We sell axis drives for machine tools and handling machines under our own name, and have the motors made under contract. We need an AC servo motor with a built-in holding brake and a position encoder for our 400 V drive.

1. Volume: 10,000 a year. Aim for EUR 260 each ex works, with new tooling under EUR 600,000.
2. Output: 850 W. 5.39 N m continuously at 1500 rpm, 13.8 N m peak, and up to 3000 rpm. The drive gives 3.5 A continuously and 8.5 A at peak.
3. Machine face: 130 mm square, pilot 110 h7 by 6 mm, four 9 mm holes on a 145 mm circle. Shaft end 19 h6 by 40 mm, its tip 58 mm from the face, with a 5 mm key and an M5 thread.
4. Room: 220 mm behind the face and 125 mm above the axis, plug caps included; otherwise within the 130 mm square. At most 11 kg.
5. Shaft loads: 490 N across the tip and 98 N along the shaft, for 20,000 running hours.
6. With the power off, the shaft must hold at least 12 N m, since some axes are vertical. The supply for release is 24 V, and may sag by a tenth.
7. Position: 17 bits a turn over a 5 V serial link. The motor must start without a search move.
8. Our cable sets fit receptacles MS3102A18-10P (power), 10SL-3P (brake) and 20-29P (encoder), all on top.
9. Surroundings: 0 to 40 °C, coolant and swarf. IP67 with the plugs in, apart from the shaft opening, which must keep out dust. Insulation class F.
10. Our name and the ratings must stay legible under coolant.
11. The maker is an electric motor works with its own machine shop. It has no hand winders, so the winding must go in by machine.

**Design reasoning**

## What the loads ask

The power agrees with the torque: 5.39 N m × 157 rad/s = 846 W. At 3.5 A the motor must give at least 1.54 N m per ampere, and at 8.5 A at least 1.62. The peak sets the winding.

The side load acts at the tip, 71 mm ahead of the front bearing's middle. The brake must hold with the least friction and worn linings, and open with a hot coil on 21.6 V.

## Fitting motor, brake and encoder into 220 mm

| Question | Chosen | Alternative | Why it loses |
|---|---|---|---|
| Winding | one coil on each of 12 teeth, 8 poles | coils lapped over several slots | heads of about 28 mm instead of 13 would take the 199 mm body to about 229 |
| Brake's place | between rotor and rear bearing | behind the rear bearing | the bearing span falls from 137 to about 100 mm, and the front bearing's load rises from 744 to about 840 N |
| Body | extruded frame between two castings | one deep casting | 1.5° of draft over 96 mm leaves 2.5 mm a side to bore away, and its tool costs more |
| Brake type | springs close it, a coil opens it | permanent magnets close it | too much current closes it again, so hot and cold coils leave a narrow window |
| Encoder | optical | magnetic | it would sit close behind the brake's coil |

The chosen body has an overall length of 257 mm with the shaft. Its price is that the brake can be reached only by opening the motor.

## Torque from 8.5 A

The magnets are 3.5 mm thick at the crown. With 0.7 mm of running gap and a 0.3 mm wrap, warm N45SH gives about 1.22 × 3.5 / 4.55 = 0.94 T there. The 10 mm teeth then run at about 1.5 T.

A phase has four coils of 60 turns. Its linked flux is 240 × 10 × 56 mm² × 1.5 T = 0.202 Wb. That gives 1.5 × 4 × 0.202 × √2 × 0.97 = 1.66 N m per ampere, so 5.8 N m at 3.5 A and 14.1 at 8.5 A. The reserve at peak is only about 2%, and saturating iron may use it up. A field calculation must settle before release whether the stack has to grow.

At 3000 rpm the back-voltage is 1.66 × 314 / √3 = 301 V. With peak current I estimate 355 V, which the drive can supply.

The factor 0.97 comes from turning the two magnet rows 7.5° apart. Cogging repeats every 15°, so half a period cancels its main part. The rotor core is two equal halves, one turned over, so one press tool makes both.

A lane of 2.5 mm between neighbouring coils lets a needle winder lay the wire. Copper loss is about 3 × 3.5² × 2.3 Ω = 85 W when warm. Resin fills the coil ends and carries heat to the frame. It also buries the connection board, out of the brake's dust.

## Keeping steel tight in aluminium

The stack is shrunk in 0.18 mm tight. At 100 °C the frame outgrows it by 116 × 11.5e-6 × 80 = 0.11 mm, which leaves 0.07. That is about 2 MPa, and at a friction of 0.1 it holds 0.1 × 2 × 2π × 58² × 56 = 237,000 N mm, or 237 N m. A pin sets the stack's angle.

Bearing seats have the same problem, so both bearings sit in steel rings. The front ring, pressed in 0.09 mm tight on 70 mm, loses about 0.06 when hot.

Four M6 bolts run from the housing to threads in the flange, 11.4 mm deep. At 5 kN each, friction at the joints holds 0.1 × 20,000 × 0.06 = 120 N m.

## Shaft and bearings

- **Front, 6206:** 490 × (71 + 137) / 137 = 744 N. Rating life is (19.5 / 0.744)³ = 18,000 million turns, or 100,000 h at 3000 rpm.
- **Rear, 6204:** 254 N across, and 98 N plus 150 N of preload along, about 0.61 kN equivalent. That gives 50,000 h.
- **Shaft:** bending stress is greatest at the 19 mm step, 490 × 40 mm, or 29 MPa; peak torque adds 10 MPa of shear. Tripled by the sharp step, the bending is 87 MPa, against about 250 that C45 bears in rotating bending.
- **Key:** 13.8 N m / 9.5 mm over 2 × 20 mm is 36 MPa.

The rear bearing locates the shaft, because the encoder disc beside it needs a steady gap. The front bearing floats against a wave spring, which takes up the housing's growth.

## A brake that holds cold and opens hot

Six springs of 1.2 mm wire give 13.53 N/mm × 6.1 mm × 6 = 495 N. Two lining faces at 38.9 mm effective radius hold 2 × 0.35 × 495 × 0.0389 = 13.5 N m at the least friction. When wear has doubled the 0.2 mm gap, 479 N are left, and 13.0 N m.

The coil takes 24 V / 49 Ω = 0.49 A. Hot and on 21.6 V, I estimate 505 N of pull across 0.4 mm, still to be tested. That beats the springs by 5%, so 0.4 mm is the wear limit. There the springs must give at least 441 N to hold 12 N m, and less than 505 N to open; a force tolerance within that must be set before release.

The spline and the armature's guides together give about 0.7° of play at the shaft.

## Seventeen bits and a known start

A glass disc with 2048 lines, divided by 64, gives 131,072 steps. Its U, V and W tracks tell the drive where the poles are at switch-on. The disc hub is keyed to the shaft. A shim picked at assembly sets the 0.15 mm reading gap. The board stores the disc's error over one turn. Its chips for dividing, storing and sending aren't in the model yet.

## Sealing and leads

O-rings of 1.5 mm in 1.15 mm of space seal both frame joints, squeezed by 23%. The bolts pass outside them. Flat gaskets are squeezed from 1 to 0.8 mm. A lip seal closes the shaft opening.

The phase and brake leads have slack to lift their receptacles 20 mm for soldering. The encoder harness lets the cover come 70 mm off before it is unplugged. Earth has its own screw on bare metal.

## Materials and processes

| Pieces | Material | Process, and what it asks |
|---|---|---|
| Flange, housing, cover, connector seats, encoder base | A380 | die cast; draft, cored bosses, 0.5 mm stock on machined faces |
| Frame | 6063-T6 | extruded; one section throughout, then bored |
| 112 laminations | M400-50A, 0.5 mm | stamped, bonded |
| 24 tooth insulators, brake bobbin | PBT-GF30 | moulded; even walls |
| Slot liners; phase separators | PPSU | extruded; die cut |
| Rotor core halves, brake hub | sintered steel | pressed, bores ground |
| Shaft, seat rings | C45 | turned, ground |
| Brake magnet | S235 | turned, milled |
| Armature, brake plate, disc carrier | S235 | blanked; first two ground |
| Bearing cap | DC01 | stamped |
| Nameplate | 1050-H14 | stamped |
| Brake springs | spring steel | coiled |
| Brake spacers | 11SMnPb30 | turned, ground to length |
| Disc hub | 6061-T6 | turned, milled |
| Gaskets under the cover and connector seats | NBR | die cut |
| Boards | FR4 | etched |

Bearings, seal, magnets, linings, code disc, receptacles, keys and screws are bought.

## Assembly and service

1. Wind the stator, shrink it into the hot frame, pin it, solder on the phase leads and pot it.
2. Build the rotor, magnetise and balance it, and press it into the flange's bearing.
3. Fit the rear bearing and its cap in the housing, screw the brake in ahead of them, and push the housing into the frame.
4. Guide the rotor in from the front with the brake energised, until its hub enters the disc. Fit bolts and circlip.
5. Fit and phase the encoder, close the cover, then add connectors, seal and nameplate.

The shaft seal can be changed from outside, and the encoder with its cover off. A new encoder must be phased again.

## Check against the brief

| Need | Verdict |
|---|---|
| 1 Price, tooling | not costed; served by the extruded frame, the one tool for both core halves and the pressed hub |
| 2 Output | continuous torque 5.8 N m by calculation, heating to be tested; peak to be tested with hot magnets, the weakest point; speed to be tested at an estimated 355 V |
| 3 Machine face | met: 130 mm square, pilot 109.98 by 6 mm, four 9 mm holes on 145 mm; shaft end 18.99 by 40 mm, tip at 58 mm, 5 mm key, M5 |
| 4 Room, mass | met: 199 mm behind, 112.6 mm above with cap, 130 mm square, 9.6 kg |
| 5 Loads, life | bearing rating life met, 50,000 h at the least; grease life to be tested |
| 6 Holding | not shown yet: 13.0 N m with a worn gap, but only with nominal springs, with 0.7° of play; hot release to be tested |
| 7 Position | start without a search move, 17 bits and the 5 V link to be tested once the chips are chosen, as the bits rest on dividing each line by 64 on the encoder board |
| 8 Receptacles | met: MS3102A18-10P, 10SL-3P and 20-29P, all on top |
| 9 IP67, shaft dust, 0 to 40 °C, class F | to be tested |
| 10 Legibility | to be tested; a clear film covers the nameplate and its edges, but the name and ratings still have to be added to the model's blank plate |
| 11 Machine winding | to be tested: the 2.5 mm needle lane is free, but 60 turns nearly fill the slot |

design.py (build123d, millimetres) builds the pieces and their assembly, and ends with product, the parts list, where each made piece names the folder of its shop programs. Its other words: bodies: what moves as one, the first standing still; joins: how the copies of a body hold; joints: a tree, each at 0 in the pose drawn; after: joints that move first; stops: copies that meet at the end of a range; springs: their two ends; cables: drawn only; order: each copy with the way it comes from, and how far; show: about six seconds of the product at work; stands: false if it is held, hung or bolted down; mounted: what a wall, door or bench holds; carries: the load of its use; yearly: how many are made in a year; spec: the ratings, loads, sizes and flows of such a product; drives: what moves each axis; tools: tool points with their payload; tolerances: datums, sizes and fits that matter, by piece. Part 1 of 3:

FILE: design.py
"""AC servo motor, 850 W, 130 mm flange, with a 24 V holding brake and a 17-bit optical encoder."""

from copy import deepcopy
from functools import cache
from math import atan2, cos, degrees, dist, hypot, radians, sin, sqrt, tan

from build123d import *


# Pieces on the axis have z pointing rearward and y upward. A station (..._AT) is a distance behind the mounting face.
AXIS_HEIGHT = 65
STOCK = 0.5  # on cast faces that are machined
DRAFT, CORE_DRAFT = 1, 2
CAST_EDGE_R = 0.8  # on the outer edges of the castings
LEAD_IN = 0.5
SPIGOT_PLAY, BASE_PLAY = 0.02, 0.07  # on the diameter: flange and housing in the frame, the encoder's base in its pilot
TAP_DRILL = {3: 2.5, 4: 3.3, 5: 4.2, 6: 5.0}
PITCH = {3: 0.5, 4: 0.7, 5: 0.8, 6: 1.0}
CLEAR = {3: 3.4, 4: 4.5, 6: 6.6}
GASKET, GASKET_GAP = 1, 0.8  # 50 Shore sheet, and what its screws squeeze it to
CORD, CORD_GROOVE, CORD_DEPTH = 1.5, 2.0, 1.15  # O-rings of the spigots
SPIGOT = 5

# Front flange: IEC 60072 FF145 pattern, pilot 110 h7
FLANGE_SIDE, FLANGE_CORNERS, FLANGE_CORNER_R = 130, 165, 14
FLANGE_T, EAR_T, CORNER_T, FLANGE_DRAFT = 13, 12, 4.5, 1.5
EAR_W, EAR_TIP, EAR_R, EAR_BLEND = 19, 81, 7, 2.5
MOUNT_CIRCLE, MOUNT_D = 145, 9
PILOT_D, PILOT_H = 109.98, 6
PILOT_INSIDE_R, SEAL_BOSS_R, FLANGE_WEB = 50, 28, (-2.5, 1.5)
SEAL_D, SEAL_W, SEAL_LIP_R = 47, 7, 21  # shaft seal 30 x 47 x 7
FRONT_HUB_R, FRONT_HUB_END, FRONT_SEAT_AT, FRONT_SEAT_D = 39.5, 25.5, 2.5, 70
FLANGE_RIBS, RIB_T = 8, 3
FACE_POCKET_R, FACE_POCKET_DEPTH, EAR_POCKET, TIE_BOSS_R = 57, 8.5, (7.5, 12), 6

# Frame
FRAME_AT, FRAME_L = FLANGE_T, 96.5
FRAME_HALF, ARM_HALF, CORNER_R, FIN_ROOT_R = 64, 38.5, 62, 61
SIDE_GROOVES = [(0, 2.5), (4.5, 2.5), (9.1, 2.8), (14.4, 3.8), (20.5, 4.4), (27.1, 4.8), (34, 5)]  # off centre, width
TOP_GROOVES, TOP_GROOVE_DEPTH = [(30.7, 3.2), (35.3, 2.8)], 6
SHALLOW, FIN_EDGE_R = 1.2, 0.5
FINE_PITCH, FINE_R, FINE_DEPTH, FINE_COUNT = 1.5, 0.5, 0.4, 9
TIE_BOLT, TIE_L, TIE_WASHER = (57.5, 32.5), 140, 1.6
TIE_CHANNEL = 7  # ISO 273 coarse: the channels stay as extruded, and lie up to 0.3 off the turned bore
EXTRUDED_BORE, FRONT_BORE, STATOR_D = 114, 115, 116
WIRE_SLOT_AT, WIRE_SLOT, WIRE_SLOT_R, WIRE_SLOT_LIP = 93.5, (16, 19), 5.5, 1.2  # the gasket's lip keeps the leads off the edge
EARTH_AT, EARTH_ROOM_R, EARTH_WASHER = 76.5, 5.8, 0.5
STATOR_PIN, STATOR_PIN_AT, PIN_PRESS = (3, 8), 77.5, 0.02  # ISO 2338; clocks the stator
RESIN_GROOVE = (STATOR_D / 2 + 0.6, 88, 92)  # radius, from, to; the potting keys into it as the stator's rear stop
PLATE_AT, NAMEPLATE, PLATE_FILM = 40, (37, 26.5, 0.3), (42, 32, 0.1)

# Brake housing
HOUSING_AT, HOUSING_L = FRAME_AT + FRAME_L, 47.5
HOUSING_PLATE, BARREL_L, BARREL_R, FIN_TIP_R, FIN_END_R = 5, 42, 58.8, 64, 3.5
BARREL_END_R, BARE_ARC = 2.5, (18.7, 50)  # the barrel's rear edge is round where it has no fins
FIN_PITCH, FIN_T, FIN_STEPS, ROOT_R = 6.25, 3, range(-6, 4), 1
BOSS_W, BOSS_L, BOSS_R = 12.5, 30.5, 1.5
TOWER_HALF, TOWER_TOP = 20, FRAME_HALF
HOUSING_INSIDE_R, HOUSING_FLOOR, HOUSING_WEB, WEB_R = 54.7, 39, 43, 48
REAR_HUB_R, REAR_SEAT_D, REAR_LIP_R = 30, 52, 20.5
BRAKE_FACE, BRAKE_PILOT, INNER_BOSS_TOP = 30.5, 2.5, 35.5
RING_R, RING_H = (35, 38.5), 3  # pilot of encoder and cover
PAD_POCKET, PAD_POCKET_AT, BOLT_CORE = (23, 10.5, 6), 55.3, (3, 8.5, 24.5)

# Encoder cover
BODY_L = 199
REAR_AT = HOUSING_AT + HOUSING_L
COVER_AT = REAR_AT + GASKET_GAP
COVER_L, COVER_FLANGE, COVER_WALL = BODY_L - COVER_AT, 6.2, 3
RIM_R, RIM_ARM, RIM_SHORT, COVER_SCREW, LUG_R = 51, 51.5, 23.5, (46.5, -26.5), 5
COVER_R, COVER_INSIDE_R = 42, 38.8
COVER_FIN_PITCH, COVER_FIN_TIP, COVER_RIB_TIP, COVER_RIBS = 8.7, 49.8, 46.3, (31, 40.3, 49.7, 59)
COVER_END_R, TOWER_BLEND = 2.5, 6
TOWER_ROOF, TOWER_LEDGE, GASKET_BAND = 4.5, (11.5, 54), 4

# Receptacles to MIL-DTL-5015: flange, its thickness, hole square, thread, height over the flange, rear barrel, pin, cap outside
RECEPTACLES = {
    "power": dict(side=35, t=3.2, holes=27, thread=28.6, high=19.3, rear=25, pin=2.4, cap=31.4),  # MS3102A18-10P, 1 1/8-18 UNEF
    "brake": dict(side=25.4, t=2.6, holes=18.3, thread=15.9, high=15, rear=15.5, pin=1.6, cap=17.8),  # MS3102A10SL-3P, 5/8-24 UNEF
    "encoder": dict(side=38, t=3.2, holes=29.4, thread=31.8, high=19.5, rear=28.5, pin=1.6, cap=35.2),  # MS3102A20-29P, 1 1/4-18 UNEF
}
POWER_AT, BRAKE_PLUG_AT, ENCODER_PLUG_AT = 86, 131, 177
REAR_BARREL, CUP_END, BARREL_PLAY = 7, 11, 1
CAP_SHRINK = 0.975  # a cap is dipped this much smaller than its thread
PEDESTAL_SIDE, PEDESTAL_H, PEDESTAL_FOOT, PEDESTAL_R = 38.6, 20.7, (41, 0.8, 1.4), 2  # foot: side, upright lip, slope
BOX_SIDE, BOX_H, BOX_HOLES, BOX_R, BOX_ROOF = 39.5, 14.6, 32, 3, 4.5
PLUG_WASHER = (3.1, 5.6, 1)  # DIN 7980, under the screws of the brake's receptacle
BOX_BOSS = (3.5, 4)  # under the roof, so that the receptacle's screw holes stay blind
SEAT_EDGE_R = 1.4
WALL, SCREW_BOSS_R = 3, 4

# Bearings: bore, outside, width
FRONT_BEARING, REAR_BEARING = (30, 62, 16), (20, 47, 14)
BEARING_NIP = 0.15  # the rear bearing stands so far out of its seat, so that the cap clamps its outer ring
CAP_AT = REAR_AT + BEARING_NIP
FRONT_BEARING_AT, REAR_BEARING_AT = 5, CAP_AT - REAR_BEARING[2]
RING_PRESS, FRONT_RING_PLAY, REAR_RING_PLAY = 0.09, 0.04, 0.06  # pressing in closes the front ring's bore by 0.025, the rear ring's by 0.05
FRONT_RING_LEAD = ((FRONT_SEAT_D - 0.2) / 2, 8)  # radius, length; it lies free beside the flange's stiff web, so that the bore stays parallel
BORE_CLIP, BEARING_FLOAT = (65, 2.15, 2, 55), 0.8  # DIN 472: groove, its width, ring's thickness, inside
BORE_CLIP_AT = FRONT_BEARING_AT + FRONT_BEARING[2] + BEARING_FLOAT

STACK_AT, SHEET, SHEETS = 27, 0.5, 112
STACK_L = SHEET * SHEETS
STACK_END = STACK_AT + STACK_L
TEETH, FIRST_TOOTH, STATOR_BORE = 12, 101, 79
STATOR_PRESS = 0.18  # shrunk into the frame at 160 C; 0.07 of it is left when both run at 100 C
TOOTH_W, TOOTH_NECK, SHOE_BACK, SLOT_MOUTH = 10, 41.5, 40, 3
SLOT_FLOOR = 50.8  # a radius about the axis, so that the yoke is equally thick all along a slot
NOTCH_FLOOR, NOTCH_WIDTH, TAB = 55.7, 3.15, (1.3, 2.9, 2.5)  # a notch behind each tooth, for the insulators' tabs and the pin
LINER_T, LINER_R, LINER_LIP, LINER_JOINT = 0.5, 0.3, 4.3, 0.06
LINER_LAP = 3  # the liners stand so far out of the stack, along the insulators' feet: 3.5 mm of creepage from wire to iron
SEPARATOR, SEPARATOR_FOOT = (8, 76, 0.75), SLOT_FLOOR - LINER_T - 0.05
FOOT_H, SADDLE_R, CHEEK_H, CHEEK_T = LINER_LAP + 0.2, 2, 13, 1.6
SADDLE_H = FOOT_H + SADDLE_R
COIL_FROM, COIL_WIRE, COIL_LEAD = 42.1, 0.71, (48.5, 3.5)  # six nested layers of nine or eight turns, and two short ones at the slot's wide end
COIL_TO, COIL_PLAY = SLOT_FLOOR - LINER_T, 0.2  # the radius of liner and outer cheek, and what the resin fills between them and the coil
NEEDLE_LANE = 2.5  # stays free between two coils, for the winder's needle
PCB = 1.6
STAR_BOARD_AT, STAR_BOARD_R = STACK_END + CHEEK_H, (40.5, 56)
TERMINAL_R, TERMINAL_ANGLES, TERMINAL_D, TERMINAL_H = 53.4, (83, 90, 97), 1.5, 3.5
POTTING_BORE, POTTING_COVER, POTTING_NOSE_R = (39.6, 40.1), 1.7, 53.8  # bore at the stack and at the ends, resin over the board, outside within the flange's spigot
TERMINAL_BOSS = (22, 50, 3.2)  # of the potting: width, height of its underside, how far it stands out

# Rotor: 8 poles in two rows, each between the ribs of its own half of the core
CORE_D, CORE_BORE, POLES, ROW_SHIFT = 70, 34, 8, 7.5
CORE_L, CORE_RIB = STACK_L / 2, (2.9, 0.7)
PUTTY_GROOVE = (24, 31, 1.5)  # in both faces, for balancing: inside, outside, depth
CORE_KEY, CORE_KEY_DEPTH = (6, 6, 50), 3.5  # DIN 6885 A; clocks both halves to the shaft
MAGNET_T, MAGNET_EDGE, MAGNET_ARC, WRAP_T = 3.5, 1.4, 40, 0.3

# Brake: springs close it with 495 N, for 15.4 N m at the linings' friction of 0.4 and 13.5 at 0.35
BRAKE_D, BRAKE_BORE, YOKE_L, POCKET_R, POCKET_L = 105, 27, 25, (26, 42.5), 18.5
AIR_GAP = 0.2  # when new; the spacers are ground to suit each disc, and the warm brake still opens at 0.4
ARMATURE_T, CARRIER_T, LINING_T, FIXED_T = 5, 2.5, 1.5, 4
DISC_T, DISC_D, LINING_BORE = CARRIER_T + 2 * LINING_T, 85, 70
FIXED_D, FIXED_BORE, FIXED_EAR_R = 96, 52, 7
YOKE_AT = HOUSING_AT + BRAKE_FACE - YOKE_L
ARMATURE_AT = YOKE_AT - AIR_GAP - ARMATURE_T
DISC_AT = ARMATURE_AT - DISC_T
FIXED_AT = DISC_AT - FIXED_T
BRAKE_SCREW_R, SPACER_D, SPACER_ANGLES, YOKE_SCREW_ANGLES = 47.5, 8, (0, 120, 240), (60, 180, 300)
HEAD_BORE, HEAD_SINK, NOTCH_W, SPACER_BORE, COUNTERSINK_D = 7.6, 7, 8.2, 4.2, 9
SPRINGS, FIRST_SPRING, SPRING_D, SPRING_WIRE, SPRING_COILS, SPRING_FREE = 6, 15, 7, 1.2, 8, 22.3
SPRING_POCKET = (7.5, 16)
SPRING_FITTED = SPRING_POCKET[1] + AIR_GAP
SPLINE_TEETH, SPLINE_R, SPLINE_FLANK, SPLINE_PLAY = 12, (18.5, 21.5), 20, 0.08  # root and tip; play on each flank
HUB_L, HUB_BORE, HUB_LEAD, HUB_CLEAR = 12, 26, 0.6, 0.6  # its full teeth reach right through the disc
HUB_AT = ARMATURE_AT - HUB_CLEAR - HUB_L
HUB_KEY, HUB_KEY_DEPTH = (6, 6, 10), 3.5  # DIN 6885 A
BOBBIN_L, BOBBIN_WALL, BOBBIN_PLAY, BOBBIN_SLIT = 18, 1, 0.2, 2
BOBBIN_INSIDE_R = 0.6  # between drum and cheeks
BOBBIN_OUTSIDE_R = BOBBIN_INSIDE_R + BOBBIN_WALL
LEAD_SLOT_W, LEAD_AT, SLEEVE_BORE, SLEEVE_L = 6, 14.5, 4.5, 10  # the slot is open to the pole face: the coil goes in with its leads

# Encoder
CAP_T, CAP_R, CAP_EAR_R, ENCODER_SCREW_R = 2, 27.5, 4, 30.5
CAP_ANGLES, BASE_ANGLES = SPACER_ANGLES, YOKE_SCREW_ANGLES
BASE_H, BASE_FOOT, BASE_WALL, BASE_BORE, FOOT_W = 17, 5, 2.5, 22, 11
GAUGE_WINDOW = (12, 4)  # in the base's rim
BOARD_DOWEL, DOWEL_R, DOWEL_ANGLES, DOWEL_DEPTH, DOWEL_PLAY = (2.5, 6), 31.5, (120, 330), 4, 0.05  # ISO 2338
TRACK_R, LAMP_D, LAMP_L, LAMP_BOSS_H = 20, 4.7, 6.5, 12.5
CODE_DISC, CODE_DISC_AT, READ_GAP = (50, 18, 1), REAR_AT + 14, 0.15
CENTRING_PLAY = 0.2  # the disc is centred by its tracks within 0.005, its index over the hub's slot, before the glue sets
GAP_SHIM = (6, 11.9, 0.5)  # DIN 988, clamped between tail and hub; picked from 0.1 to 1 in steps of 0.05 to set the reading gap
TAIL_AT, TAIL_END, TAIL_D, TAIL_PLAY = REAR_AT + 3, 169.5, 12, 0.01
TAIL_KEY, TAIL_KEY_DEPTH, TAIL_KEY_AT = (3, 3, 6), 1.8, 164.5  # DIN 6885 A; clocks the code disc to the poles
DISC_HUB_AT = TAIL_AT + 1  # clear of the shaft's shoulder with every shim
DISC_HUB_DEPTH, DISC_HUB_FLOOR = TAIL_END + GAP_SHIM[2] - DISC_HUB_AT, 3
DISC_HUB_L, DISC_SEAT_D, DISC_SEAT_T, DISC_HUB_SLOT = DISC_HUB_DEPTH + DISC_HUB_FLOOR, 28, 2, (TAIL_KEY[0] + 0.04, 7.3)
BOARD_AT, BOARD_D, BOARD_BORE = REAR_AT + BASE_H, 70, 11
SOCKET_PITCH, SOCKET_H, PLUG_H = 2, 6.6, 8.6  # JST PH
HARNESS_SOCKET, LAMP_SOCKET = (-9, 16), (5, 26)

# Shaft: end 19 h6 x 40, key 5 x 5 x 25, M5 x 12 in the tip
SHAFT_TIP, SHAFT_END_L, SHAFT_END_D = -58, 40, 18.99
KEY, KEY_DEPTH, TIP_THREAD, TAIL_THREAD = (5, 5, 25), 3, (5, 12, 15), (4, 9, 12)  # threads: size, depth, drilled depth
KEY_MARGIN, KEY_PRESS = 2, 0.02
FRONT_CLIP, REAR_CLIP = (28.6, 1.6, 1.5, 36), (19, 1.3, 1.2, 25)  # DIN 471: groove, its width, ring's thickness, outside
SHAFT_STEPS = [  # diameter, and the station at which it ends behind the first
    (SHAFT_END_D, SHAFT_TIP + SHAFT_END_L),
    (29.9, FRONT_BEARING_AT),
    (FRONT_BEARING[0] + 0.01, FRONT_BEARING_AT + FRONT_BEARING[2]),
    (38, STACK_AT),
    (CORE_BORE + 0.035, STACK_END),
    (31, HUB_AT),
    (HUB_BORE + 0.03, HUB_AT + HUB_L),
    (25, REAR_BEARING_AT),
    (REAR_BEARING[0] + 0.01, CAP_AT),
    (19.9, TAIL_AT),
    (TAIL_D - TAIL_PLAY, TAIL_END),
]
SHAFT_GROOVES = [(FRONT_CLIP[0], FRONT_BEARING_AT - FRONT_CLIP[1], FRONT_BEARING_AT), (REAR_CLIP[0], CAP_AT, CAP_AT + REAR_CLIP[1])]

# Tapped holes: size, depth of thread, drilled depth
PEDESTAL_THREAD, BOX_THREAD, TOWER_THREAD = (3, 5.3, 6.1), (3, 5.5, 6.5), (3, 6.8, 7.7)
COVER_THREAD, ENCODER_THREAD, SPACER_THREAD = (3, 6, 7), (3, 7.3, 8.3), (4, 7, 9)
YOKE_THREAD, PLUG_THREAD = (4, 8.2, 9.3), (3, 6.4, 7.3)
DRILL_POINT = 140

UP = (Align.CENTER, Align.CENTER, Align.MIN)
DOWN = (Align.CENTER, Align.CENTER, Align.MAX)


def polar(r, angle):
    return r * cos(radians(angle)), r * sin(radians(angle))


def turned(point, angle):
    c, s = cos(radians(angle)), sin(radians(angle))
    return point[0] * c - point[1] * s, point[0] * s + point[1] * c


def pinwheel(point):
    return [turned(point, a) for a in (0, 90, 180, 270)]


def square(side, x=0, y=0):
    return [(x + i * side / 2, y + j * side / 2) for i, j in ((-1, -1), (1, -1), (1, 1), (-1, 1))]


def slope(length, angle):
    return length * tan(radians(angle))


def outline(points, plane=Plane.XY):
    """A closed outline; a third number at a point is the radius of that corner."""
    corners = [p[:2] for p in points]
    if sum(a[0] * b[1] - a[1] * b[0] for a, b in zip(corners, corners[1:] + corners[:1])) < 0:
        corners.reverse()
    with BuildSketch(plane) as sketch:
        Polygon(*corners, align=None)
        for x, y, radius in (p for p in points if len(p) == 3):
            fillet(sketch.vertices().sort_by_distance((x, y, 0))[0], radius)
    return sketch.sketch


def section(points):
    """Half of a round piece, in (radius, z)."""
    return outline(points, Plane.XZ)


def ring(inner, outer, z0, z1, edge=0.0):
    """The section of a ring, with its four edges broken."""
    if not edge:
        return section([(inner, z0), (outer, z0), (outer, z1), (inner, z1)])
    return section([(inner + edge, z0), (outer - edge, z0), (outer, z0 + edge), (outer, z1 - edge), (outer - edge, z1), (inner + edge, z1), (inner, z1 - edge), (inner, z0 + edge)])


def drafted(sketch, height, angle, edge=0.0):
    """The sketch drawn up along its normal, with draft on all its walls; edge: the radius round its top."""
    plane = Plane(sketch.faces()[0])
    with BuildPart() as prism:
        extrude(sketch, amount=height)
        draft([f for f in prism.faces() if abs(f.normal_at().dot(plane.z_dir)) < 0.01], plane, angle)
        if edge:
            fillet(prism.edges().group_by(Axis(plane.origin, plane.z_dir))[-1], edge)
    return prism.part


def core(sketch, height, angle):
    """A drafted pocket, with a radius round its floor."""
    return drafted(sketch, height, angle, 0.6)


def on_circle(sketch, radius):
    return [v for v in sketch.vertices() if abs(hypot(v.X, v.Y) - radius) < 0.001]


def blind_hole(d, depth):
    """A drilled hole from z = 0 down, with the drill's point."""
    with BuildPart() as hole:
        revolve(section([(0, 0), (d / 2, 0), (d / 2, -depth), (0, -depth - d / 2 / tan(radians(DRILL_POINT / 2)))]), Axis.Z)
    return hole.part


def tapped_hole(size, depth, drilled):
    with BuildPart() as hole:
        add(blind_hole(TAP_DRILL[size], drilled))
        Cylinder(size / 2, depth, align=DOWN)
    return hole.part


def front_side(z):
    return Plane(origin=(0, 0, z), x_dir=(1, 0, 0), z_dir=(0, 0, -1))


def top_side(z, height=FRAME_HALF):
    """The top of a piece on the axis, about the point at z."""
    return Plane(origin=(0, height, z), x_dir=(1, 0, 0), z_dir=(0, 1, 0))


def radial(z, angle, radius):
    """Faces outward from the axis."""
    return Plane(origin=(*polar(radius, angle), z), x_dir=(0, 0, 1), z_dir=(*polar(1, angle), 0))


def spigot_profile(d, face, way):
    """A spigot with its O-ring groove, from its root to its tip."""
    r, start = (d - SPIGOT_PLAY) / 2, (SPIGOT - CORD_GROOVE) / 2 - LEAD_IN / 2
    steps = [(r, 0), (r, start), (d / 2 - CORD_DEPTH, start), (d / 2 - CORD_DEPTH, start + CORD_GROOVE), (r, start + CORD_GROOVE), (r, SPIGOT - LEAD_IN), (r - LEAD_IN, SPIGOT)]
    return [(radius, face + way * z) for radius, z in steps]


def cross_sketch(half, arm, z, corner=1):
    """The outline that flange, frame and housing share: four arms round a circle."""
    with BuildSketch(Plane.XY.offset(z)) as sketch:
        Circle(CORNER_R)
        RectangleRounded(2 * half, 2 * arm, corner)
        RectangleRounded(2 * arm, 2 * half, corner)
        fillet(on_circle(sketch, CORNER_R), ROOT_R)
    return sketch.sketch


def rim_sketch(z, top, grow=0.0):
    """The face between housing and cover: a ring, four lugs and the connector tower."""
    x, y = COVER_SCREW
    lug = outline([(0, y - LUG_R - grow), (RIM_ARM + grow, y - LUG_R - grow, LUG_R + grow), (RIM_ARM + grow, RIM_SHORT + grow, 2.5 + grow), (0, RIM_SHORT + grow)])
    with BuildSketch(Plane.XY.offset(z)) as sketch:
        Circle(RIM_R + grow)
        with PolarLocations(0, 4):
            add(lug)
        with Locations((0, top / 2)):
            RectangleRounded(2 * (TOWER_HALF + grow), top, 1.2)
        fillet(on_circle(sketch, RIM_R + grow), 1.5)
    return sketch.sketch


# ---------------------------------------------------------------- front flange

FLANGE_SPIGOT_INSIDE = FRONT_BORE / 2 - 3
FLANGE_FRONT = [(SEAL_D / 2 + LEAD_IN, -PILOT_H), (PILOT_D / 2 - LEAD_IN, -PILOT_H), (PILOT_D / 2, LEAD_IN - PILOT_H), (PILOT_D / 2, 0)]
FLANGE_SEAL_BORE = [(SEAL_D / 2 + LEAD_IN, -PILOT_H), (SEAL_D / 2, 2 * LEAD_IN - PILOT_H), (SEAL_D / 2, SEAL_W - PILOT_H), (SEAL_LIP_R, SEAL_W - PILOT_H), (SEAL_LIP_R, FRONT_SEAT_AT)]
FLANGE_SEAT_BORE = [(FRONT_SEAT_D / 2 + LEAD_IN, FRONT_HUB_END), (FRONT_SEAT_D / 2, FRONT_HUB_END - LEAD_IN), (FRONT_SEAT_D / 2, FRONT_SEAT_AT), (SEAL_LIP_R, FRONT_SEAT_AT)]
FLANGE_SPIGOT = spigot_profile(FRONT_BORE, FLANGE_T, 1)
MOUNT_HOLES = [polar(MOUNT_CIRCLE / 2, a) for a in (45, 135, 225, 315)]
TIE_BOLTS = pinwheel(TIE_BOLT)


@cache
def face_pockets():
    """The cores that keep the plate's wall even, from the mounting face."""
    with BuildSketch(Plane.XY.offset(-STOCK)) as side:
        with Locations((0, FLANGE_SIDE / 2 - WALL)):
            Rectangle(2 * (ARM_HALF + 1 - WALL), FLANGE_SIDE / 4, align=(Align.CENTER, Align.MAX))
        Circle(FACE_POCKET_R, mode=Mode.SUBTRACT)
        with Locations(*TIE_BOLTS):
            Circle(TIE_BOSS_R, mode=Mode.SUBTRACT)
        with Locations((-FLANGE_SIDE / 2, TIE_BOLT[0])):
            Rectangle(FLANGE_SIDE / 2 - TIE_BOLT[1], TIE_BOSS_R, align=(Align.MIN, Align.MIN), mode=Mode.SUBTRACT)
        fillet(side.vertices(), 1.2)
    with BuildSketch(Plane.XY.offset(-STOCK)) as ear:
        with Locations(polar(FACE_POCKET_R + EAR_POCKET[0] / 2, 45)):
            RectangleRounded(*EAR_POCKET, 2, rotation=45)
    cores = [core(sketch.sketch, FACE_POCKET_DEPTH + STOCK, 3) for sketch in (side, ear)]
    return [pocket.rotate(Axis.Z, angle) for pocket in cores for angle in (0, 90, 180, 270)]


@cache
def flange_casting():
    front, web_front, web_back = -PILOT_H - STOCK, *FLANGE_WEB
    back, hub_end = FLANGE_T + SPIGOT + STOCK, FRONT_HUB_END + STOCK
    lip_front, lip_back = SEAL_W - PILOT_H - STOCK, FRONT_SEAT_AT + STOCK
    with BuildPart() as casting:
        with BuildSketch(Plane.XY.offset(-STOCK), mode=Mode.PRIVATE) as plate:
            Rectangle(FLANGE_SIDE, FLANGE_SIDE)
            Circle(FLANGE_CORNERS / 2, mode=Mode.INTERSECT)
            fillet(plate.vertices(), FLANGE_CORNER_R)
        add(drafted(plate.sketch, CORNER_T + STOCK, FLANGE_DRAFT, CAST_EDGE_R))
        with BuildSketch(Plane.XY.offset(-STOCK), mode=Mode.PRIVATE) as ears:
            RectangleRounded(FLANGE_SIDE, 2 * (ARM_HALF + 1), 1.3)
            RectangleRounded(2 * (ARM_HALF + 1), FLANGE_SIDE, 1.3)
            for angle in (45, 135):
                RectangleRounded(2 * EAR_TIP, EAR_W, EAR_R, rotation=angle)
            fillet([v for v in ears.vertices() if hypot(v.X, v.Y) < MOUNT_CIRCLE / 2], EAR_BLEND)
        add(drafted(ears.sketch, EAR_T + STOCK, FLANGE_DRAFT, CAST_EDGE_R))
        add(drafted(cross_sketch(FLANGE_SIDE / 2, ARM_HALF + 1, -STOCK), FLANGE_T + 2 * STOCK, FLANGE_DRAFT))
        # pilot, spigot and bearing hub
        revolve(section([(0, front), (PILOT_D / 2 + STOCK - 0.1, front), (PILOT_D / 2 + STOCK + 0.1, -STOCK), (FRONT_BORE / 2 + STOCK + 0.1, -STOCK),
                         (FRONT_BORE / 2 + STOCK + 0.1, FLANGE_T + STOCK), (FRONT_BORE / 2 + STOCK - 0.1, back), (FRONT_HUB_R + 1, back), (FRONT_HUB_R + 1, hub_end), (0, hub_end)]), Axis.Z)
        # cored from both sides
        revolve(section([(SEAL_BOSS_R, front), (PILOT_INSIDE_R, front), (PILOT_INSIDE_R - 0.5, web_front, 1.5), (SEAL_BOSS_R + 0.5, web_front, 1.5)]), Axis.Z, mode=Mode.SUBTRACT)
        revolve(section([(FRONT_HUB_R - 0.4, hub_end), (FRONT_HUB_R + 0.4, web_back, 1.5), (FLANGE_SPIGOT_INSIDE - 0.8, web_back, 1.5), (FLANGE_SPIGOT_INSIDE, back), (FLANGE_SPIGOT_INSIDE, hub_end)]), Axis.Z, mode=Mode.SUBTRACT)
        revolve(section([(0, front), (SEAL_D / 2 - 0.3, front), (SEAL_D / 2 - 0.8, lip_front), (SEAL_LIP_R - 0.4, lip_front), (SEAL_LIP_R - 0.6, lip_back),
                         (FRONT_SEAT_D / 2 - 1, lip_back), (FRONT_SEAT_D / 2 - 0.3, hub_end), (0, hub_end)]), Axis.Z, mode=Mode.SUBTRACT)
        add(face_pockets(), mode=Mode.SUBTRACT)
        with BuildSketch(Plane.XY.offset(web_back - 1)):
            with PolarLocations((FRONT_HUB_R + FLANGE_SPIGOT_INSIDE) / 2, FLANGE_RIBS):
                Rectangle(FLANGE_SPIGOT_INSIDE - FRONT_HUB_R + 3, RIB_T + 0.5)
        extrude(amount=EAR_T - web_back, taper=3)
        for places, d, length in ((MOUNT_HOLES, MOUNT_D, EAR_T), (TIE_BOLTS, TAP_DRILL[6], FLANGE_T + STOCK)):
            with Locations(*[(*p, -STOCK) for p in places]):
                Cone(d / 2 - 0.8, d / 2 - 0.2, length + STOCK, align=UP, mode=Mode.SUBTRACT)
    return casting.part


def make_front_flange():
    far = FLANGE_CORNERS
    with BuildPart() as flange:
        add(flange_casting())
        revolve(section([(0, -far), (0, FRONT_SEAT_AT), *FLANGE_SEAL_BORE[::-1], *FLANGE_FRONT[1:], (far, 0), (far, -far)]), Axis.Z, mode=Mode.SUBTRACT)
        revolve(section([(far, far), (far, FLANGE_T), *FLANGE_SPIGOT, (FRONT_HUB_R + 2, FLANGE_T + SPIGOT), (FRONT_HUB_R + 2, FRONT_HUB_END), *FLANGE_SEAT_BORE, (0, FRONT_SEAT_AT), (0, far)]), Axis.Z, mode=Mode.SUBTRACT)
        with Locations(*MOUNT_HOLES):
            Hole(MOUNT_D / 2)
        with Locations(*TIE_BOLTS):  # M6 through
            Hole(3)
    return flange.part


# ---------------------------------------------------------------- frame

FRAME_BORE = [(STATOR_D / 2 + LEAD_IN, FRAME_L), (STATOR_D / 2, FRAME_L - 2 * LEAD_IN), (STATOR_D / 2, STACK_AT - FRAME_AT), (FRONT_BORE / 2, STACK_AT - FRAME_AT), (FRONT_BORE / 2, 2 * LEAD_IN), (FRONT_BORE / 2 + LEAD_IN, 0)]


@cache
def frame_profile():
    """The extrusion: finned on three sides, flat on top, finely grooved in the corners."""
    def groove(off, width, bottom):
        edge = min(width / 2, FRAME_HALF - bottom - FIN_EDGE_R) - 0.05
        return outline([(bottom, off - width / 2, edge), (FRAME_HALF + 1, off - width / 2), (FRAME_HALF + 1, off + width / 2), (bottom, off + width / 2, edge)])

    side = [groove(off, w, FRAME_HALF - SHALLOW if off + w > TIE_BOLT[1] - TIE_CHANNEL else sqrt((FIN_ROOT_R + w / 2) ** 2 - off**2) - w / 2)
            for off, w in sorted({(way * off, w) for off, w in SIDE_GROOVES for way in (1, -1)})]
    top = [groove(way * off, w, FRAME_HALF - (SHALLOW if way > 0 else TOP_GROOVE_DEPTH)) for off, w in TOP_GROOVES for way in (1, -1)]
    out = FINE_R - FINE_DEPTH
    along = [FRAME_HALF - FINE_PITCH * (k + 1) for k in range(FINE_COUNT)]
    fine = [(s, ARM_HALF + out) for s in along] + [(ARM_HALF + out, s) for s in along]
    fine += [polar(CORNER_R + out, 45 + (k - (FINE_COUNT - 1) / 2) * FINE_PITCH / radians(CORNER_R)) for k in range(FINE_COUNT)]
    with BuildSketch() as profile:
        Circle(CORNER_R)
        Rectangle(2 * FRAME_HALF, 2 * ARM_HALF)
        Rectangle(2 * ARM_HALF, 2 * FRAME_HALF)
        for angle, grooves in ((0, side), (90, top), (180, side), (270, side)):
            add(grooves, rotation=angle, mode=Mode.SUBTRACT)
        fillet([v for v in profile.vertices() if abs(max(abs(v.X), abs(v.Y)) - FRAME_HALF) < 0.001], FIN_EDGE_R)
        with Locations(*[p for point in fine for p in pinwheel(point)]):
            Circle(FINE_R, mode=Mode.SUBTRACT)
        with Locations(*TIE_BOLTS):
            Circle(TIE_CHANNEL / 2, mode=Mode.SUBTRACT)
        Circle(EXTRUDED_BORE / 2, mode=Mode.SUBTRACT)
    return profile.sketch


def make_frame():
    hole = tapped_hole(*PEDESTAL_THREAD)
    with BuildPart() as frame:
        extrude(frame_profile(), amount=FRAME_L, dir=(0, 0, 1))
        revolve(section([(0, 0), (0, FRAME_L), *FRAME_BORE]), Axis.Z, mode=Mode.SUBTRACT)
        revolve(ring(STATOR_D / 2 - 1, RESIN_GROOVE[0], *(at - FRAME_AT for at in RESIN_GROOVE[1:])), Axis.Z, mode=Mode.SUBTRACT)
        with BuildSketch(top_side(WIRE_SLOT_AT - FRAME_AT)):
            RectangleRounded(*WIRE_SLOT[::-1], WIRE_SLOT_R)
        with BuildSketch(top_side(EARTH_AT - FRAME_AT)):  # M4 for the earth lead
            Circle(2)
        extrude(amount=-10, mode=Mode.SUBTRACT)
        with Locations(radial(STATOR_PIN_AT - FRAME_AT, FIRST_TOOTH, NOTCH_FLOOR)):
            Cylinder((STATOR_PIN[0] - PIN_PRESS) / 2, 12, align=UP, mode=Mode.SUBTRACT)
        with Locations(top_side(POWER_AT - FRAME_AT)), Locations(*square(RECEPTACLES["power"]["holes"])):
            add(hole, mode=Mode.SUBTRACT)
    return frame.part


# ---------------------------------------------------------------- brake housing

HOUSING_SPIGOT = spigot_profile(STATOR_D, 0, -1)
BRAKE_SEAT = [(BRAKE_D / 2 + 0.03 + LEAD_IN, BRAKE_FACE - BRAKE_PILOT), (BRAKE_D / 2 + 0.03, BRAKE_FACE - BRAKE_PILOT + LEAD_IN), (BRAKE_D / 2 + 0.03, BRAKE_FACE), (REAR_LIP_R, BRAKE_FACE)]
REAR_SEAT_AT = REAR_BEARING_AT - HOUSING_AT
RING_TOP = HOUSING_L + RING_H
RING_OUTSIDE = [(RING_R[1] - LEAD_IN, RING_TOP), (RING_R[1], RING_TOP - LEAD_IN), (RING_R[1], HOUSING_L)]
REAR_BORE = [(RING_R[0] + LEAD_IN, RING_TOP), (RING_R[0], RING_TOP - LEAD_IN), (RING_R[0], HOUSING_L), (REAR_SEAT_D / 2 + LEAD_IN, HOUSING_L),
             (REAR_SEAT_D / 2, HOUSING_L - LEAD_IN), (REAR_SEAT_D / 2, REAR_SEAT_AT), (REAR_LIP_R, REAR_SEAT_AT), (REAR_LIP_R, BRAKE_FACE)]
COVER_SCREWS = pinwheel(COVER_SCREW)
ENCODER_HOLES = [polar(ENCODER_SCREW_R, a) for a in sorted(CAP_ANGLES + BASE_ANGLES)]
YOKE_SCREWS = [polar(BRAKE_SCREW_R, a) for a in YOKE_SCREW_ANGLES]
BOX_AT = BRAKE_PLUG_AT - HOUSING_AT


def fin_sketch(places):
    """Round-tipped fins; each place is its direction, how far it stands off that line, and its tip."""
    with BuildSketch() as fins:
        for angle, off, tip in places:
            with Locations(turned((tip - 10, off), angle)):
                SlotOverall(20, FIN_T, rotation=angle)
    return fins.sketch


def yoke_cores():
    """Pins that core the bosses of the brake, down to the back wall."""
    with BuildPart() as cores:
        with Locations(*[(*p, BRAKE_FACE - STOCK) for p in YOKE_SCREWS]):
            Cone(TAP_DRILL[4] / 2 - 0.1, TAP_DRILL[4] / 2 - 0.55, HOUSING_WEB + 1 - BRAKE_FACE, align=UP)
    return cores.solids()


def end_rounding(tip, end=COVER_L, radius=COVER_END_R):
    """What is left off the rear corner of a fin or barrel, in (radius, z)."""
    tip -= slope(end, DRAFT) - 0.1
    return section([(tip - 3, end + 1), (tip - 3, end), (tip, end, radius), (tip + 0.2, end - 4), (tip + 2, end - 4), (tip + 2, end + 1)])


@cache
def housing_room():
    """What the core forms inside the housing, between its ribs and bosses."""
    front, hub_top = -SPIGOT - STOCK, BRAKE_FACE - STOCK
    foot = HOUSING_INSIDE_R - slope(HOUSING_FLOOR - front, 1.6)
    with BuildPart() as room:
        revolve(section([(0, front), (HOUSING_INSIDE_R, front), (foot, HOUSING_FLOOR, 1.5), (WEB_R, HOUSING_FLOOR, 1), (WEB_R - 0.5, HOUSING_WEB, 1.5), (REAR_HUB_R + 0.3, HOUSING_WEB, 1.5),
                         (REAR_HUB_R - 0.4, hub_top), (0, hub_top)]), Axis.Z)
        with BuildSketch(front_side(HOUSING_WEB + 0.5)):
            with PolarLocations(ENCODER_SCREW_R, len(ENCODER_HOLES)):
                Circle(SCREW_BOSS_R + 0.3)
                Rectangle(foot + 2 - ENCODER_SCREW_R, RIB_T + 0.5, align=(Align.MIN, Align.CENTER))
        extrude(amount=HOUSING_WEB + 0.5 - INNER_BOSS_TOP, taper=3, mode=Mode.SUBTRACT)
        with BuildSketch(front_side(HOUSING_WEB + 0.5)):  # bosses of the brake, which stand on the wall
            with PolarLocations(BRAKE_SCREW_R + 4, 3, YOKE_SCREW_ANGLES[0]):
                SlotCenterToCenter(8, 2 * (SCREW_BOSS_R + 0.8))
        extrude(amount=HOUSING_WEB + 0.5 - hub_top, taper=3, mode=Mode.SUBTRACT)
        with BuildSketch(front_side(HOUSING_WEB + 0.5)):  # ribs that centre it
            with PolarLocations(BRAKE_D / 2 - 3, 3, YOKE_SCREW_ANGLES[0]):
                RectangleRounded(12, RIB_T + 2.4, 1.5, align=(Align.MIN, Align.CENTER))
        extrude(amount=HOUSING_WEB + 0.5 - BRAKE_FACE + BRAKE_PILOT, taper=3, mode=Mode.SUBTRACT)
    return room.part


def lead_window():
    """The slide that opens the housing's top for the brake leads."""
    with BuildPart() as window:
        add(drafted(box_room_sketch(BOX_SIDE, BOX_HOLES, Plane(origin=(0, TOWER_TOP + 2, BOX_AT), x_dir=(1, 0, 0), z_dir=(0, -1, 0)), SCREW_BOSS_R), 16, 3))
    return window.part


def bolt_cores():
    """Oval cores, which hollow the bolt bosses up to the seats of the washers."""
    with BuildPart() as cores:
        with BuildSketch(Plane.XY.offset(-STOCK)):
            with PolarLocations(0, 4), Locations((TIE_BOLT[0] - BOLT_CORE[0] / 2, TIE_BOLT[1])):
                SlotCenterToCenter(*BOLT_CORE[:2])
        extrude(amount=BOLT_CORE[2] + STOCK, taper=CORE_DRAFT)
    return cores.solids()


@cache
def housing_casting():
    rear, top = HOUSING_L + STOCK, TOWER_TOP + STOCK + slope(HOUSING_L, DRAFT)
    grow = slope(HOUSING_L, DRAFT)
    fins = fin_sketch([(angle, k * FIN_PITCH, sqrt((FIN_TIP_R - FIN_T / 2) ** 2 - (k * FIN_PITCH) ** 2) + FIN_T / 2 - 0.1)
                       for angle in (0, 90, 180, 270) for k in FIN_STEPS if angle != 90 or abs(k * FIN_PITCH) > TOWER_HALF])
    tip = FIN_TIP_R - slope(BARREL_L, DRAFT) + 0.2
    with BuildPart() as casting:
        # finned barrel, its fins rounded off at the rear
        with BuildSketch(Plane.XY.offset(-STOCK), mode=Mode.PRIVATE) as barrel:
            Circle(BARREL_R)
            add(fins)
            fillet(on_circle(barrel, BARREL_R), ROOT_R)
        add(drafted(barrel.sketch, BARREL_L + STOCK, DRAFT))
        for side in (0, 90, 180, 270):
            revolve(end_rounding(BARREL_R, BARREL_L, BARREL_END_R).rotate(Axis.Z, side + BARE_ARC[0]), Axis.Z, BARE_ARC[1] - BARE_ARC[0], mode=Mode.SUBTRACT)
        add([drafted(fin, BARREL_L + STOCK, DRAFT) for fin in (Pos(0, 0, -STOCK) * fins).faces()])
        revolve(section([(0, -STOCK), (tip + 2, -STOCK), (tip, BARREL_L, FIN_END_R), (0, BARREL_L)]), Axis.Z, mode=Mode.INTERSECT)
        # front plate, bolt bosses, rear rim with the pad for the brake box
        add(drafted(cross_sketch(FRAME_HALF, ARM_HALF + 0.7, -STOCK, BOSS_R), HOUSING_PLATE + STOCK, DRAFT, CAST_EDGE_R))
        with BuildSketch(Plane.XY.offset(-STOCK), mode=Mode.PRIVATE) as boss:
            with Locations((FRAME_HALF - 12, ARM_HALF + 0.7 - (BOSS_W + 0.7) / 2)):
                RectangleRounded(24, BOSS_W + 0.7, BOSS_R)
        add([drafted(boss.sketch, BOSS_L + STOCK, DRAFT, CAST_EDGE_R).rotate(Axis.Z, side) for side in (0, 90, 180, 270)])
        add(drafted(rim_sketch(-STOCK, top, grow), rear + STOCK, DRAFT))
        # spigot in front, pilot ring behind
        revolve(section([(0, -SPIGOT - STOCK), (STATOR_D / 2 + STOCK - 0.1, -SPIGOT - STOCK), (STATOR_D / 2 + STOCK + 0.1, -STOCK), (0, -STOCK)]), Axis.Z)
        revolve(section([(RING_R[0] - 0.7, rear), (RING_R[1] + 0.6, rear), (RING_R[1] + 0.4, RING_TOP + STOCK), (RING_R[0] - 0.4, RING_TOP + STOCK)]), Axis.Z)
        add([housing_room(), lead_window()], mode=Mode.SUBTRACT)
        revolve(section([(0, BRAKE_FACE - STOCK), (REAR_LIP_R - 0.7, BRAKE_FACE - STOCK), (REAR_LIP_R - 0.4, REAR_SEAT_AT + STOCK), (REAR_SEAT_D / 2 - 0.9, REAR_SEAT_AT + STOCK),
                         (REAR_SEAT_D / 2 - 0.3, rear), (0, rear)]), Axis.Z, mode=Mode.SUBTRACT)
        with BuildSketch(front_side(rear)):  # cores the pad from behind
            with Locations((0, -PAD_POCKET_AT)):
                RectangleRounded(*PAD_POCKET[:2], 2)
        extrude(amount=PAD_POCKET[2] + STOCK, taper=3, mode=Mode.SUBTRACT)
        add([*bolt_cores(), *yoke_cores()], mode=Mode.SUBTRACT)
    return casting.part


def make_brake_housing():
    far = FLANGE_CORNERS
    holes = {size: tapped_hole(*size) for size in (COVER_THREAD, ENCODER_THREAD, BOX_THREAD, YOKE_THREAD)}
    with BuildPart() as housing:
        add(housing_casting())
        revolve(section([(far, -far), (far, 0), *HOUSING_SPIGOT, (BRAKE_SEAT[0][0], -SPIGOT), *BRAKE_SEAT, (0, BRAKE_FACE), (0, -far)]), Axis.Z, mode=Mode.SUBTRACT)
        revolve(section([(far, far), (far, HOUSING_L), *RING_OUTSIDE[::-1], *REAR_BORE, (0, BRAKE_FACE), (0, far)]), Axis.Z, mode=Mode.SUBTRACT)
        with Locations(top_side(BOX_AT, TOWER_TOP)):
            Box(far, far, 5, align=UP, mode=Mode.SUBTRACT)
            with Locations(*square(BOX_HOLES)):
                add(holes[BOX_THREAD], mode=Mode.SUBTRACT)
        with Locations(*TIE_BOLTS):
            Cylinder(CLEAR[6] / 2, BOSS_L, align=UP, mode=Mode.SUBTRACT)
        for places, size in ((COVER_SCREWS, COVER_THREAD), (ENCODER_HOLES, ENCODER_THREAD)):
            with Locations(*[(*p, HOUSING_L) for p in places]):
                add(holes[size], mode=Mode.SUBTRACT)
        with Locations(*[(*p, 0) for p in YOKE_SCREWS]), Locations(front_side(BRAKE_FACE)):
            add(holes[YOKE_THREAD], mode=Mode.SUBTRACT)
    return housing.part


# ---------------------------------------------------------------- encoder cover

TOWER_AT = ENCODER_PLUG_AT - COVER_AT
TOWER_HOLE_D, TOWER_HOLE_DEPTH = RECEPTACLES["encoder"]["rear"] + BARREL_PLAY, TOWER_TOP - TOWER_LEDGE[1] + 1.5


def cover_room():
    wide, high, (ledge, under) = TOWER_HALF - COVER_WALL, TOWER_TOP - TOWER_ROOF, TOWER_LEDGE
    tower = [(wide, 0), (wide, under, 2), (ledge, under, 1), (ledge, high, 2)]
    tower = outline(tower + [(-p[0], *p[1:]) for p in tower[::-1]])
    with BuildSketch(Plane.XY.offset(-STOCK)) as room:
        Circle(COVER_INSIDE_R)
        add(tower)
        fillet(on_circle(room, COVER_INSIDE_R), 3)
    return core(room.sketch, COVER_L + STOCK - COVER_WALL, 1.6)

@cache
def cover_casting():
    top = TOWER_TOP + STOCK + slope(COVER_L, DRAFT)
    rib_groups = [[side + a for a in COVER_RIBS if abs(side + a - 90) > COVER_RIBS[0]] for side in (0, 90, 180, 270)]
    fins = fin_sketch([(angle, k * COVER_FIN_PITCH, COVER_FIN_TIP) for angle in (0, 180, 270) for k in range(-2, 3)]
                      + [(angle, 0, COVER_RIB_TIP) for ribs in rib_groups for angle in ribs])
    with BuildPart() as casting:
        with BuildSketch(Plane.XY.offset(-STOCK), mode=Mode.PRIVATE) as barrel:
            Circle(COVER_R)
            add(fins)
            with Locations((0, top / 2)):
                RectangleRounded(2 * TOWER_HALF, top, 1.2)
            fillet([v for v in on_circle(barrel, COVER_R) if v.Y < COVER_R - TOWER_BLEND], ROOT_R)
            fillet([v for v in on_circle(barrel, COVER_R) if v.Y > COVER_R - TOWER_BLEND], TOWER_BLEND)
        add(drafted(barrel.sketch, COVER_L + STOCK, DRAFT))
        for side in (0, 180, 270):
            extrude(end_rounding(COVER_FIN_TIP).rotate(Axis.Z, side), amount=2.4 * COVER_FIN_PITCH, both=True, mode=Mode.SUBTRACT)
        for ribs in rib_groups:
            revolve(end_rounding(COVER_RIB_TIP).rotate(Axis.Z, ribs[0] - 3), Axis.Z, ribs[-1] - ribs[0] + 6, mode=Mode.SUBTRACT)
        add(drafted(rim_sketch(-STOCK, top), COVER_FLANGE + STOCK, DRAFT, CAST_EDGE_R))
        add(cover_room(), mode=Mode.SUBTRACT)
    return casting.part


def make_encoder_cover():
    hole = tapped_hole(*TOWER_THREAD)
    with BuildPart() as cover:
        add(cover_casting())
        split(bisect_by=Plane.XY)
        with Locations(*COVER_SCREWS):
            Cylinder(CLEAR[3] / 2, COVER_FLANGE, align=UP, mode=Mode.SUBTRACT)
        with Locations(top_side(TOWER_AT, TOWER_TOP)):
            Box(FLANGE_SIDE, FLANGE_SIDE, 5, align=UP, mode=Mode.SUBTRACT)
            Cylinder(TOWER_HOLE_D / 2, TOWER_HOLE_DEPTH, align=DOWN, mode=Mode.SUBTRACT)
            with Locations(*square(RECEPTACLES["encoder"]["holes"])):
                add(hole, mode=Mode.SUBTRACT)
    return cover.part


# ---------------------------------------------------------------- connector seats and gaskets

def box_room_sketch(side, holes, plane, boss=3.2):
    """The hollow of a connector seat, between its four screw bosses."""
    half, notch = side / 2 - WALL, holes / 2 - boss
    corner = [(half, notch, 1.5), (notch, notch, 2), (notch, half, 1.5)]
    return outline([(*turned(p, angle), p[2]) for angle in (0, 90, 180, 270) for p in corner], plane)


def seat_casting(side, height, radius, holes, roof, barrel, foot=None):
    with BuildPart() as casting:
        with BuildSketch(Plane.XY.offset(-STOCK)):
            RectangleRounded(side, side, radius)
        extrude(amount=height + 2 * STOCK, taper=1.2)
        fillet(casting.edges().group_by(Axis.Z)[-1], SEAT_EDGE_R)
        if foot:
            with BuildSketch(Plane.XY.offset(-STOCK)):
                RectangleRounded(foot[0], foot[0], radius + (foot[0] - side) / 2)
            lip = extrude(amount=foot[1] + STOCK, taper=1.2)
            extrude(lip.faces().sort_by(Axis.Z)[-1], amount=foot[2], taper=45)
        add(core(box_room_sketch(side, holes, Plane.XY.offset(-STOCK)), height + STOCK - roof, 2.3), mode=Mode.SUBTRACT)
        for plane in (Plane.XY.offset(-STOCK), front_side(height + STOCK)):  # the screw holes are cored from both ends
            with Locations(plane), Locations(*square(holes)):
                Cone(CLEAR[3] / 2 - 0.05, CLEAR[3] / 2 - 0.45, 0.38 * height, align=UP, mode=Mode.SUBTRACT)
        with Locations((0, 0, height - roof)):
            Cone((barrel + BARREL_PLAY) / 2, (barrel + BARREL_PLAY) / 2 + 0.4, roof + STOCK, align=UP, mode=Mode.SUBTRACT)
    return casting.part


def pedestal_casting():
    return seat_casting(PEDESTAL_SIDE, PEDESTAL_H, PEDESTAL_R, RECEPTACLES["power"]["holes"], WALL, RECEPTACLES["power"]["rear"] - 0.4, PEDESTAL_FOOT)


def box_casting():
    with BuildPart() as casting:
        add(seat_casting(BOX_SIDE, BOX_H, BOX_R, BOX_HOLES, BOX_ROOF, RECEPTACLES["brake"]["rear"]))
        with BuildSketch(front_side(BOX_H - BOX_ROOF)):
            with Locations(*square(RECEPTACLES["brake"]["holes"])):
                Circle(BOX_BOSS[0])
        extrude(amount=BOX_BOSS[1], taper=5)
    return casting.part


def make_power_pedestal():
    with BuildPart() as pedestal:
        add(pedestal_casting())
        Box(2 * PEDESTAL_SIDE, 2 * PEDESTAL_SIDE, PEDESTAL_H, align=UP, mode=Mode.INTERSECT)
        with Locations(*square(RECEPTACLES["power"]["holes"])):
            Hole(CLEAR[3] / 2)
    return pedestal.part


def make_brake_box():
    hole = tapped_hole(*PLUG_THREAD)
    with BuildPart() as box:
        add(box_casting())
        Box(2 * BOX_SIDE, 2 * BOX_SIDE, BOX_H, align=UP, mode=Mode.INTERSECT)
        with Locations(*square(BOX_HOLES)):
            Hole(CLEAR[3] / 2)
        with Locations((0, 0, BOX_H)), Locations(*square(RECEPTACLES["brake"]["holes"])):
            add(hole, mode=Mode.SUBTRACT)
    return box.part


def make_cover_gasket():
    with BuildPart() as gasket:
        with BuildSketch():
            add(rim_sketch(0, TOWER_TOP))
            Circle(RIM_R - GASKET_BAND, mode=Mode.SUBTRACT)
            RectangleRounded(2 * (TOWER_HALF - GASKET_BAND), TOWER_TOP - GASKET_BAND, 4, align=(Align.CENTER, Align.MIN), mode=Mode.SUBTRACT)
            with Locations(*COVER_SCREWS):
                Circle(CLEAR[3] / 2, mode=Mode.SUBTRACT)
        extrude(amount=GASKET)
    return gasket.part


def seat_gasket(side, radius, holes, opening, opening_at=0.0):
    with BuildPart() as gasket:
        with BuildSketch():
            RectangleRounded(side, side, radius)
            with Locations((opening_at, 0)):
                Circle(opening / 2, mode=Mode.SUBTRACT)
            with Locations(*square(holes)):
                Circle(CLEAR[3] / 2, mode=Mode.SUBTRACT)
        extrude(amount=GASKET)
    return gasket.part


def make_pedestal_gasket():
    with BuildPart() as gasket:
        add(seat_gasket(PEDESTAL_FOOT[0] - 0.5, PEDESTAL_R + 1, RECEPTACLES["power"]["holes"], 2 * EARTH_ROOM_R, POWER_AT - EARTH_AT))
        with BuildSketch():
            with Locations((POWER_AT - WIRE_SLOT_AT, 0)):
                RectangleRounded(*(side - 2 * WIRE_SLOT_LIP for side in WIRE_SLOT), WIRE_SLOT_R - WIRE_SLOT_LIP)
        extrude(amount=GASKET, mode=Mode.SUBTRACT)
    return gasket.part


def make_box_gasket():
    return seat_gasket(BOX_SIDE, BOX_R, BOX_HOLES, 30)


def make_nameplate():
    with BuildPart() as plate:
        with BuildSketch():
            RectangleRounded(*NAMEPLATE[:2], 1.5)
        extrude(amount=NAMEPLATE[2])
    return plate.part


def make_nameplate_film():
    """A clear label over the nameplate, which sticks to the frame all round it."""
    with BuildPart() as film:
        with BuildSketch():
            RectangleRounded(*PLATE_FILM[:2], 2.5)
        extrude(amount=PLATE_FILM[2])
        with BuildSketch():
            RectangleRounded(NAMEPLATE[0] + 1.6, NAMEPLATE[1] + 1.6, 2.3)
        extrude(amount=NAMEPLATE[2] + PLATE_FILM[2], taper=55)
        add(make_nameplate(), mode=Mode.SUBTRACT)
    return film.part


# ---------------------------------------------------------------- receptacles and their caps

CONTACTS = {
    "power": dict(zip("ABCD", [(3.9, 3.9), (-3.9, 3.9), (-3.9, -3.9), (3.9, -3.9)])),
    "brake": dict(zip("ABC", [polar(2.8, a) for a in (90, 270 - 60, 270 + 60)])),
    "encoder": dict(zip("ABCDEFGHJKLMNPRST", [polar(9.5, 180 + (k - 5) * 360 / 11) for k in range(11)] + [polar(4.8, 72 * k) for k in range(5)] + [(0, 0)])),
}


def make_receptacle(kind):
    size = RECEPTACLES[kind]
    r, top = size["thread"] / 2, size["t"] + size["high"]
    with BuildPart() as receptacle:
        with BuildSketch():
            RectangleRounded(size["side"], size["side"], 3.5)
            with Locations(*square(size["holes"])):
                Circle(1.6, mode=Mode.SUBTRACT)
        extrude(amount=size["t"])
        revolve(section([(0, -REAR_BARREL), (size["rear"] / 2, -REAR_BARREL), (size["rear"] / 2, 0), (r, 0), (r, top - 1.5), (r - 0.8, top), (r - 2, top), (r - 2, size["t"] + 2), (0, size["t"] + 2)]), Axis.Z)
        with Locations((0, r - 2, size["t"])):  # key
            Box(1.4, 1.8, size["high"] - 1, align=UP)
        with Locations(*[(*p, -CUP_END) for p in CONTACTS[kind].values()]):
            Cylinder(size["pin"] / 2, CUP_END + top - 4, align=UP)
    return receptacle.part


def make_receptacle_gasket(kind):
    size = RECEPTACLES[kind]
    return seat_gasket(size["side"], 3.5, size["holes"], size["rear"] + 0.4)


def make_cap(kind):
    """A dipped vinyl cap, with the drip on its crown; z = 0 lies on the shell's rim."""
    size = RECEPTACLES[kind]
    r, inside, skirt, crown = size["cap"] / 2, CAP_SHRINK * size["thread"] / 2, 1 - size["high"], 3
    with BuildPart() as cap:
        revolve(section([(0, 0), (inside, 0, 1), (inside, skirt), (r - 0.3, skirt, 0.5), (r + 0.1, crown - 0.05 * r, min(5.5, r / 2)), (2.6, crown, 2), (1, crown + 0.8, 1.5), (0, crown + 0.8)]), Axis.Z)
    return cap.part


# ---------------------------------------------------------------- stator

HALF_SLOT = 180 / TEETH
SHOE_HALF = slope(SHOE_BACK, HALF_SLOT) - SLOT_MOUTH / 2 / cos(radians(HALF_SLOT))


def mirrored_slot(half):
    """Points given beside a tooth, with their like beside the next tooth, about the slot's middle."""
    first = [(*turned(p, -HALF_SLOT), *p[2:]) for p in half]
    return first + [(p[0], -p[1], *p[2:]) for p in first[::-1] if abs(p[1]) > 0.001]


def sector(inner, outer, half):
    """A stretch of a ring, so many degrees to either side of x."""
    with BuildSketch() as stretch:
        with BuildLine():
            ThreePointArc(polar(outer, -half), (outer, 0), polar(outer, half))
            Line(polar(outer, half), polar(inner, half))
            ThreePointArc(polar(inner, half), (inner, 0), polar(inner, -half))
            Line(polar(inner, -half), polar(outer, -half))
        make_face()
    return stretch.sketch


SLOT_FLANKS = mirrored_slot([turned((STATOR_BORE / 2 - 2, -SLOT_MOUTH / 2), HALF_SLOT), (SHOE_BACK, SHOE_HALF), (TOOTH_NECK, TOOTH_W / 2, LINER_R + LINER_T), (STATOR_D / 2, TOOTH_W / 2)])


def slot_sketch():
    """One slot, between parallel teeth and under a round floor."""
    with BuildSketch() as slot:
        add(outline(SLOT_FLANKS))
        add(sector(SLOT_FLOOR, STATOR_D, HALF_SLOT), mode=Mode.SUBTRACT)
        fillet(on_circle(slot, SLOT_FLOOR), LINER_R + LINER_T)
    return slot.sketch


def make_stator_lamination():
    slot = slot_sketch()
    with BuildPart() as lamination:
        with BuildSketch():
            Circle((STATOR_D + STATOR_PRESS) / 2)
            Circle(STATOR_BORE / 2, mode=Mode.SUBTRACT)
            with PolarLocations(0, TEETH, HALF_SLOT):
                add(slot, mode=Mode.SUBTRACT)
            with PolarLocations(NOTCH_FLOOR, TEETH):
                Rectangle(NOTCH_WIDTH, NOTCH_WIDTH, align=(Align.MIN, Align.CENTER), mode=Mode.SUBTRACT)
        extrude(amount=SHEET)
    return lamination.part


def liner_path(inset):
    """The corners of the liner on one flank of a tooth, so far in from the iron."""
    way = Vector(SHOE_BACK - TOOTH_NECK, SHOE_HALF - TOOTH_W / 2).normalized()
    neck = Vector(TOOTH_NECK + inset * (1 + way.X) / way.Y, TOOTH_W / 2 + inset)
    lip = Vector(TOOTH_NECK, TOOTH_W / 2) + way * LINER_LIP + Vector(way.Y, -way.X) * inset
    floor = SLOT_FLOOR - inset
    return [(lip.X, lip.Y), (neck.X, neck.Y), (sqrt(floor**2 - neck.Y**2), neck.Y), polar(floor, HALF_SLOT - degrees(LINER_JOINT / 2 / floor))]


def make_slot_liner():
    back, face = liner_path(0), liner_path(LINER_T)
    with BuildPart() as liner:
        with BuildSketch() as profile:
            with BuildLine():
                Polyline(*face[2::-1], *back[:3])
                RadiusArc(back[2], back[3], -SLOT_FLOOR)
                Line(back[3], face[3])
                RadiusArc(face[3], face[2], SLOT_FLOOR - LINER_T)
            make_face()
            for path, radius in ((back, LINER_R + LINER_T), (face, LINER_R)):
                fillet([profile.vertices().sort_by_distance((*corner, 0))[0] for corner in path[1:3]], radius)
        extrude(amount=STACK_L + 2 * LINER_LAP)
    return liner.part


def make_phase_separator():
    """Stands between the two coils of a slot, over the joint of its liners."""
    with BuildPart() as separator:
        with BuildSketch():
            RectangleRounded(*SEPARATOR[:2], 2)
        extrude(amount=SEPARATOR[2])
    return separator.part
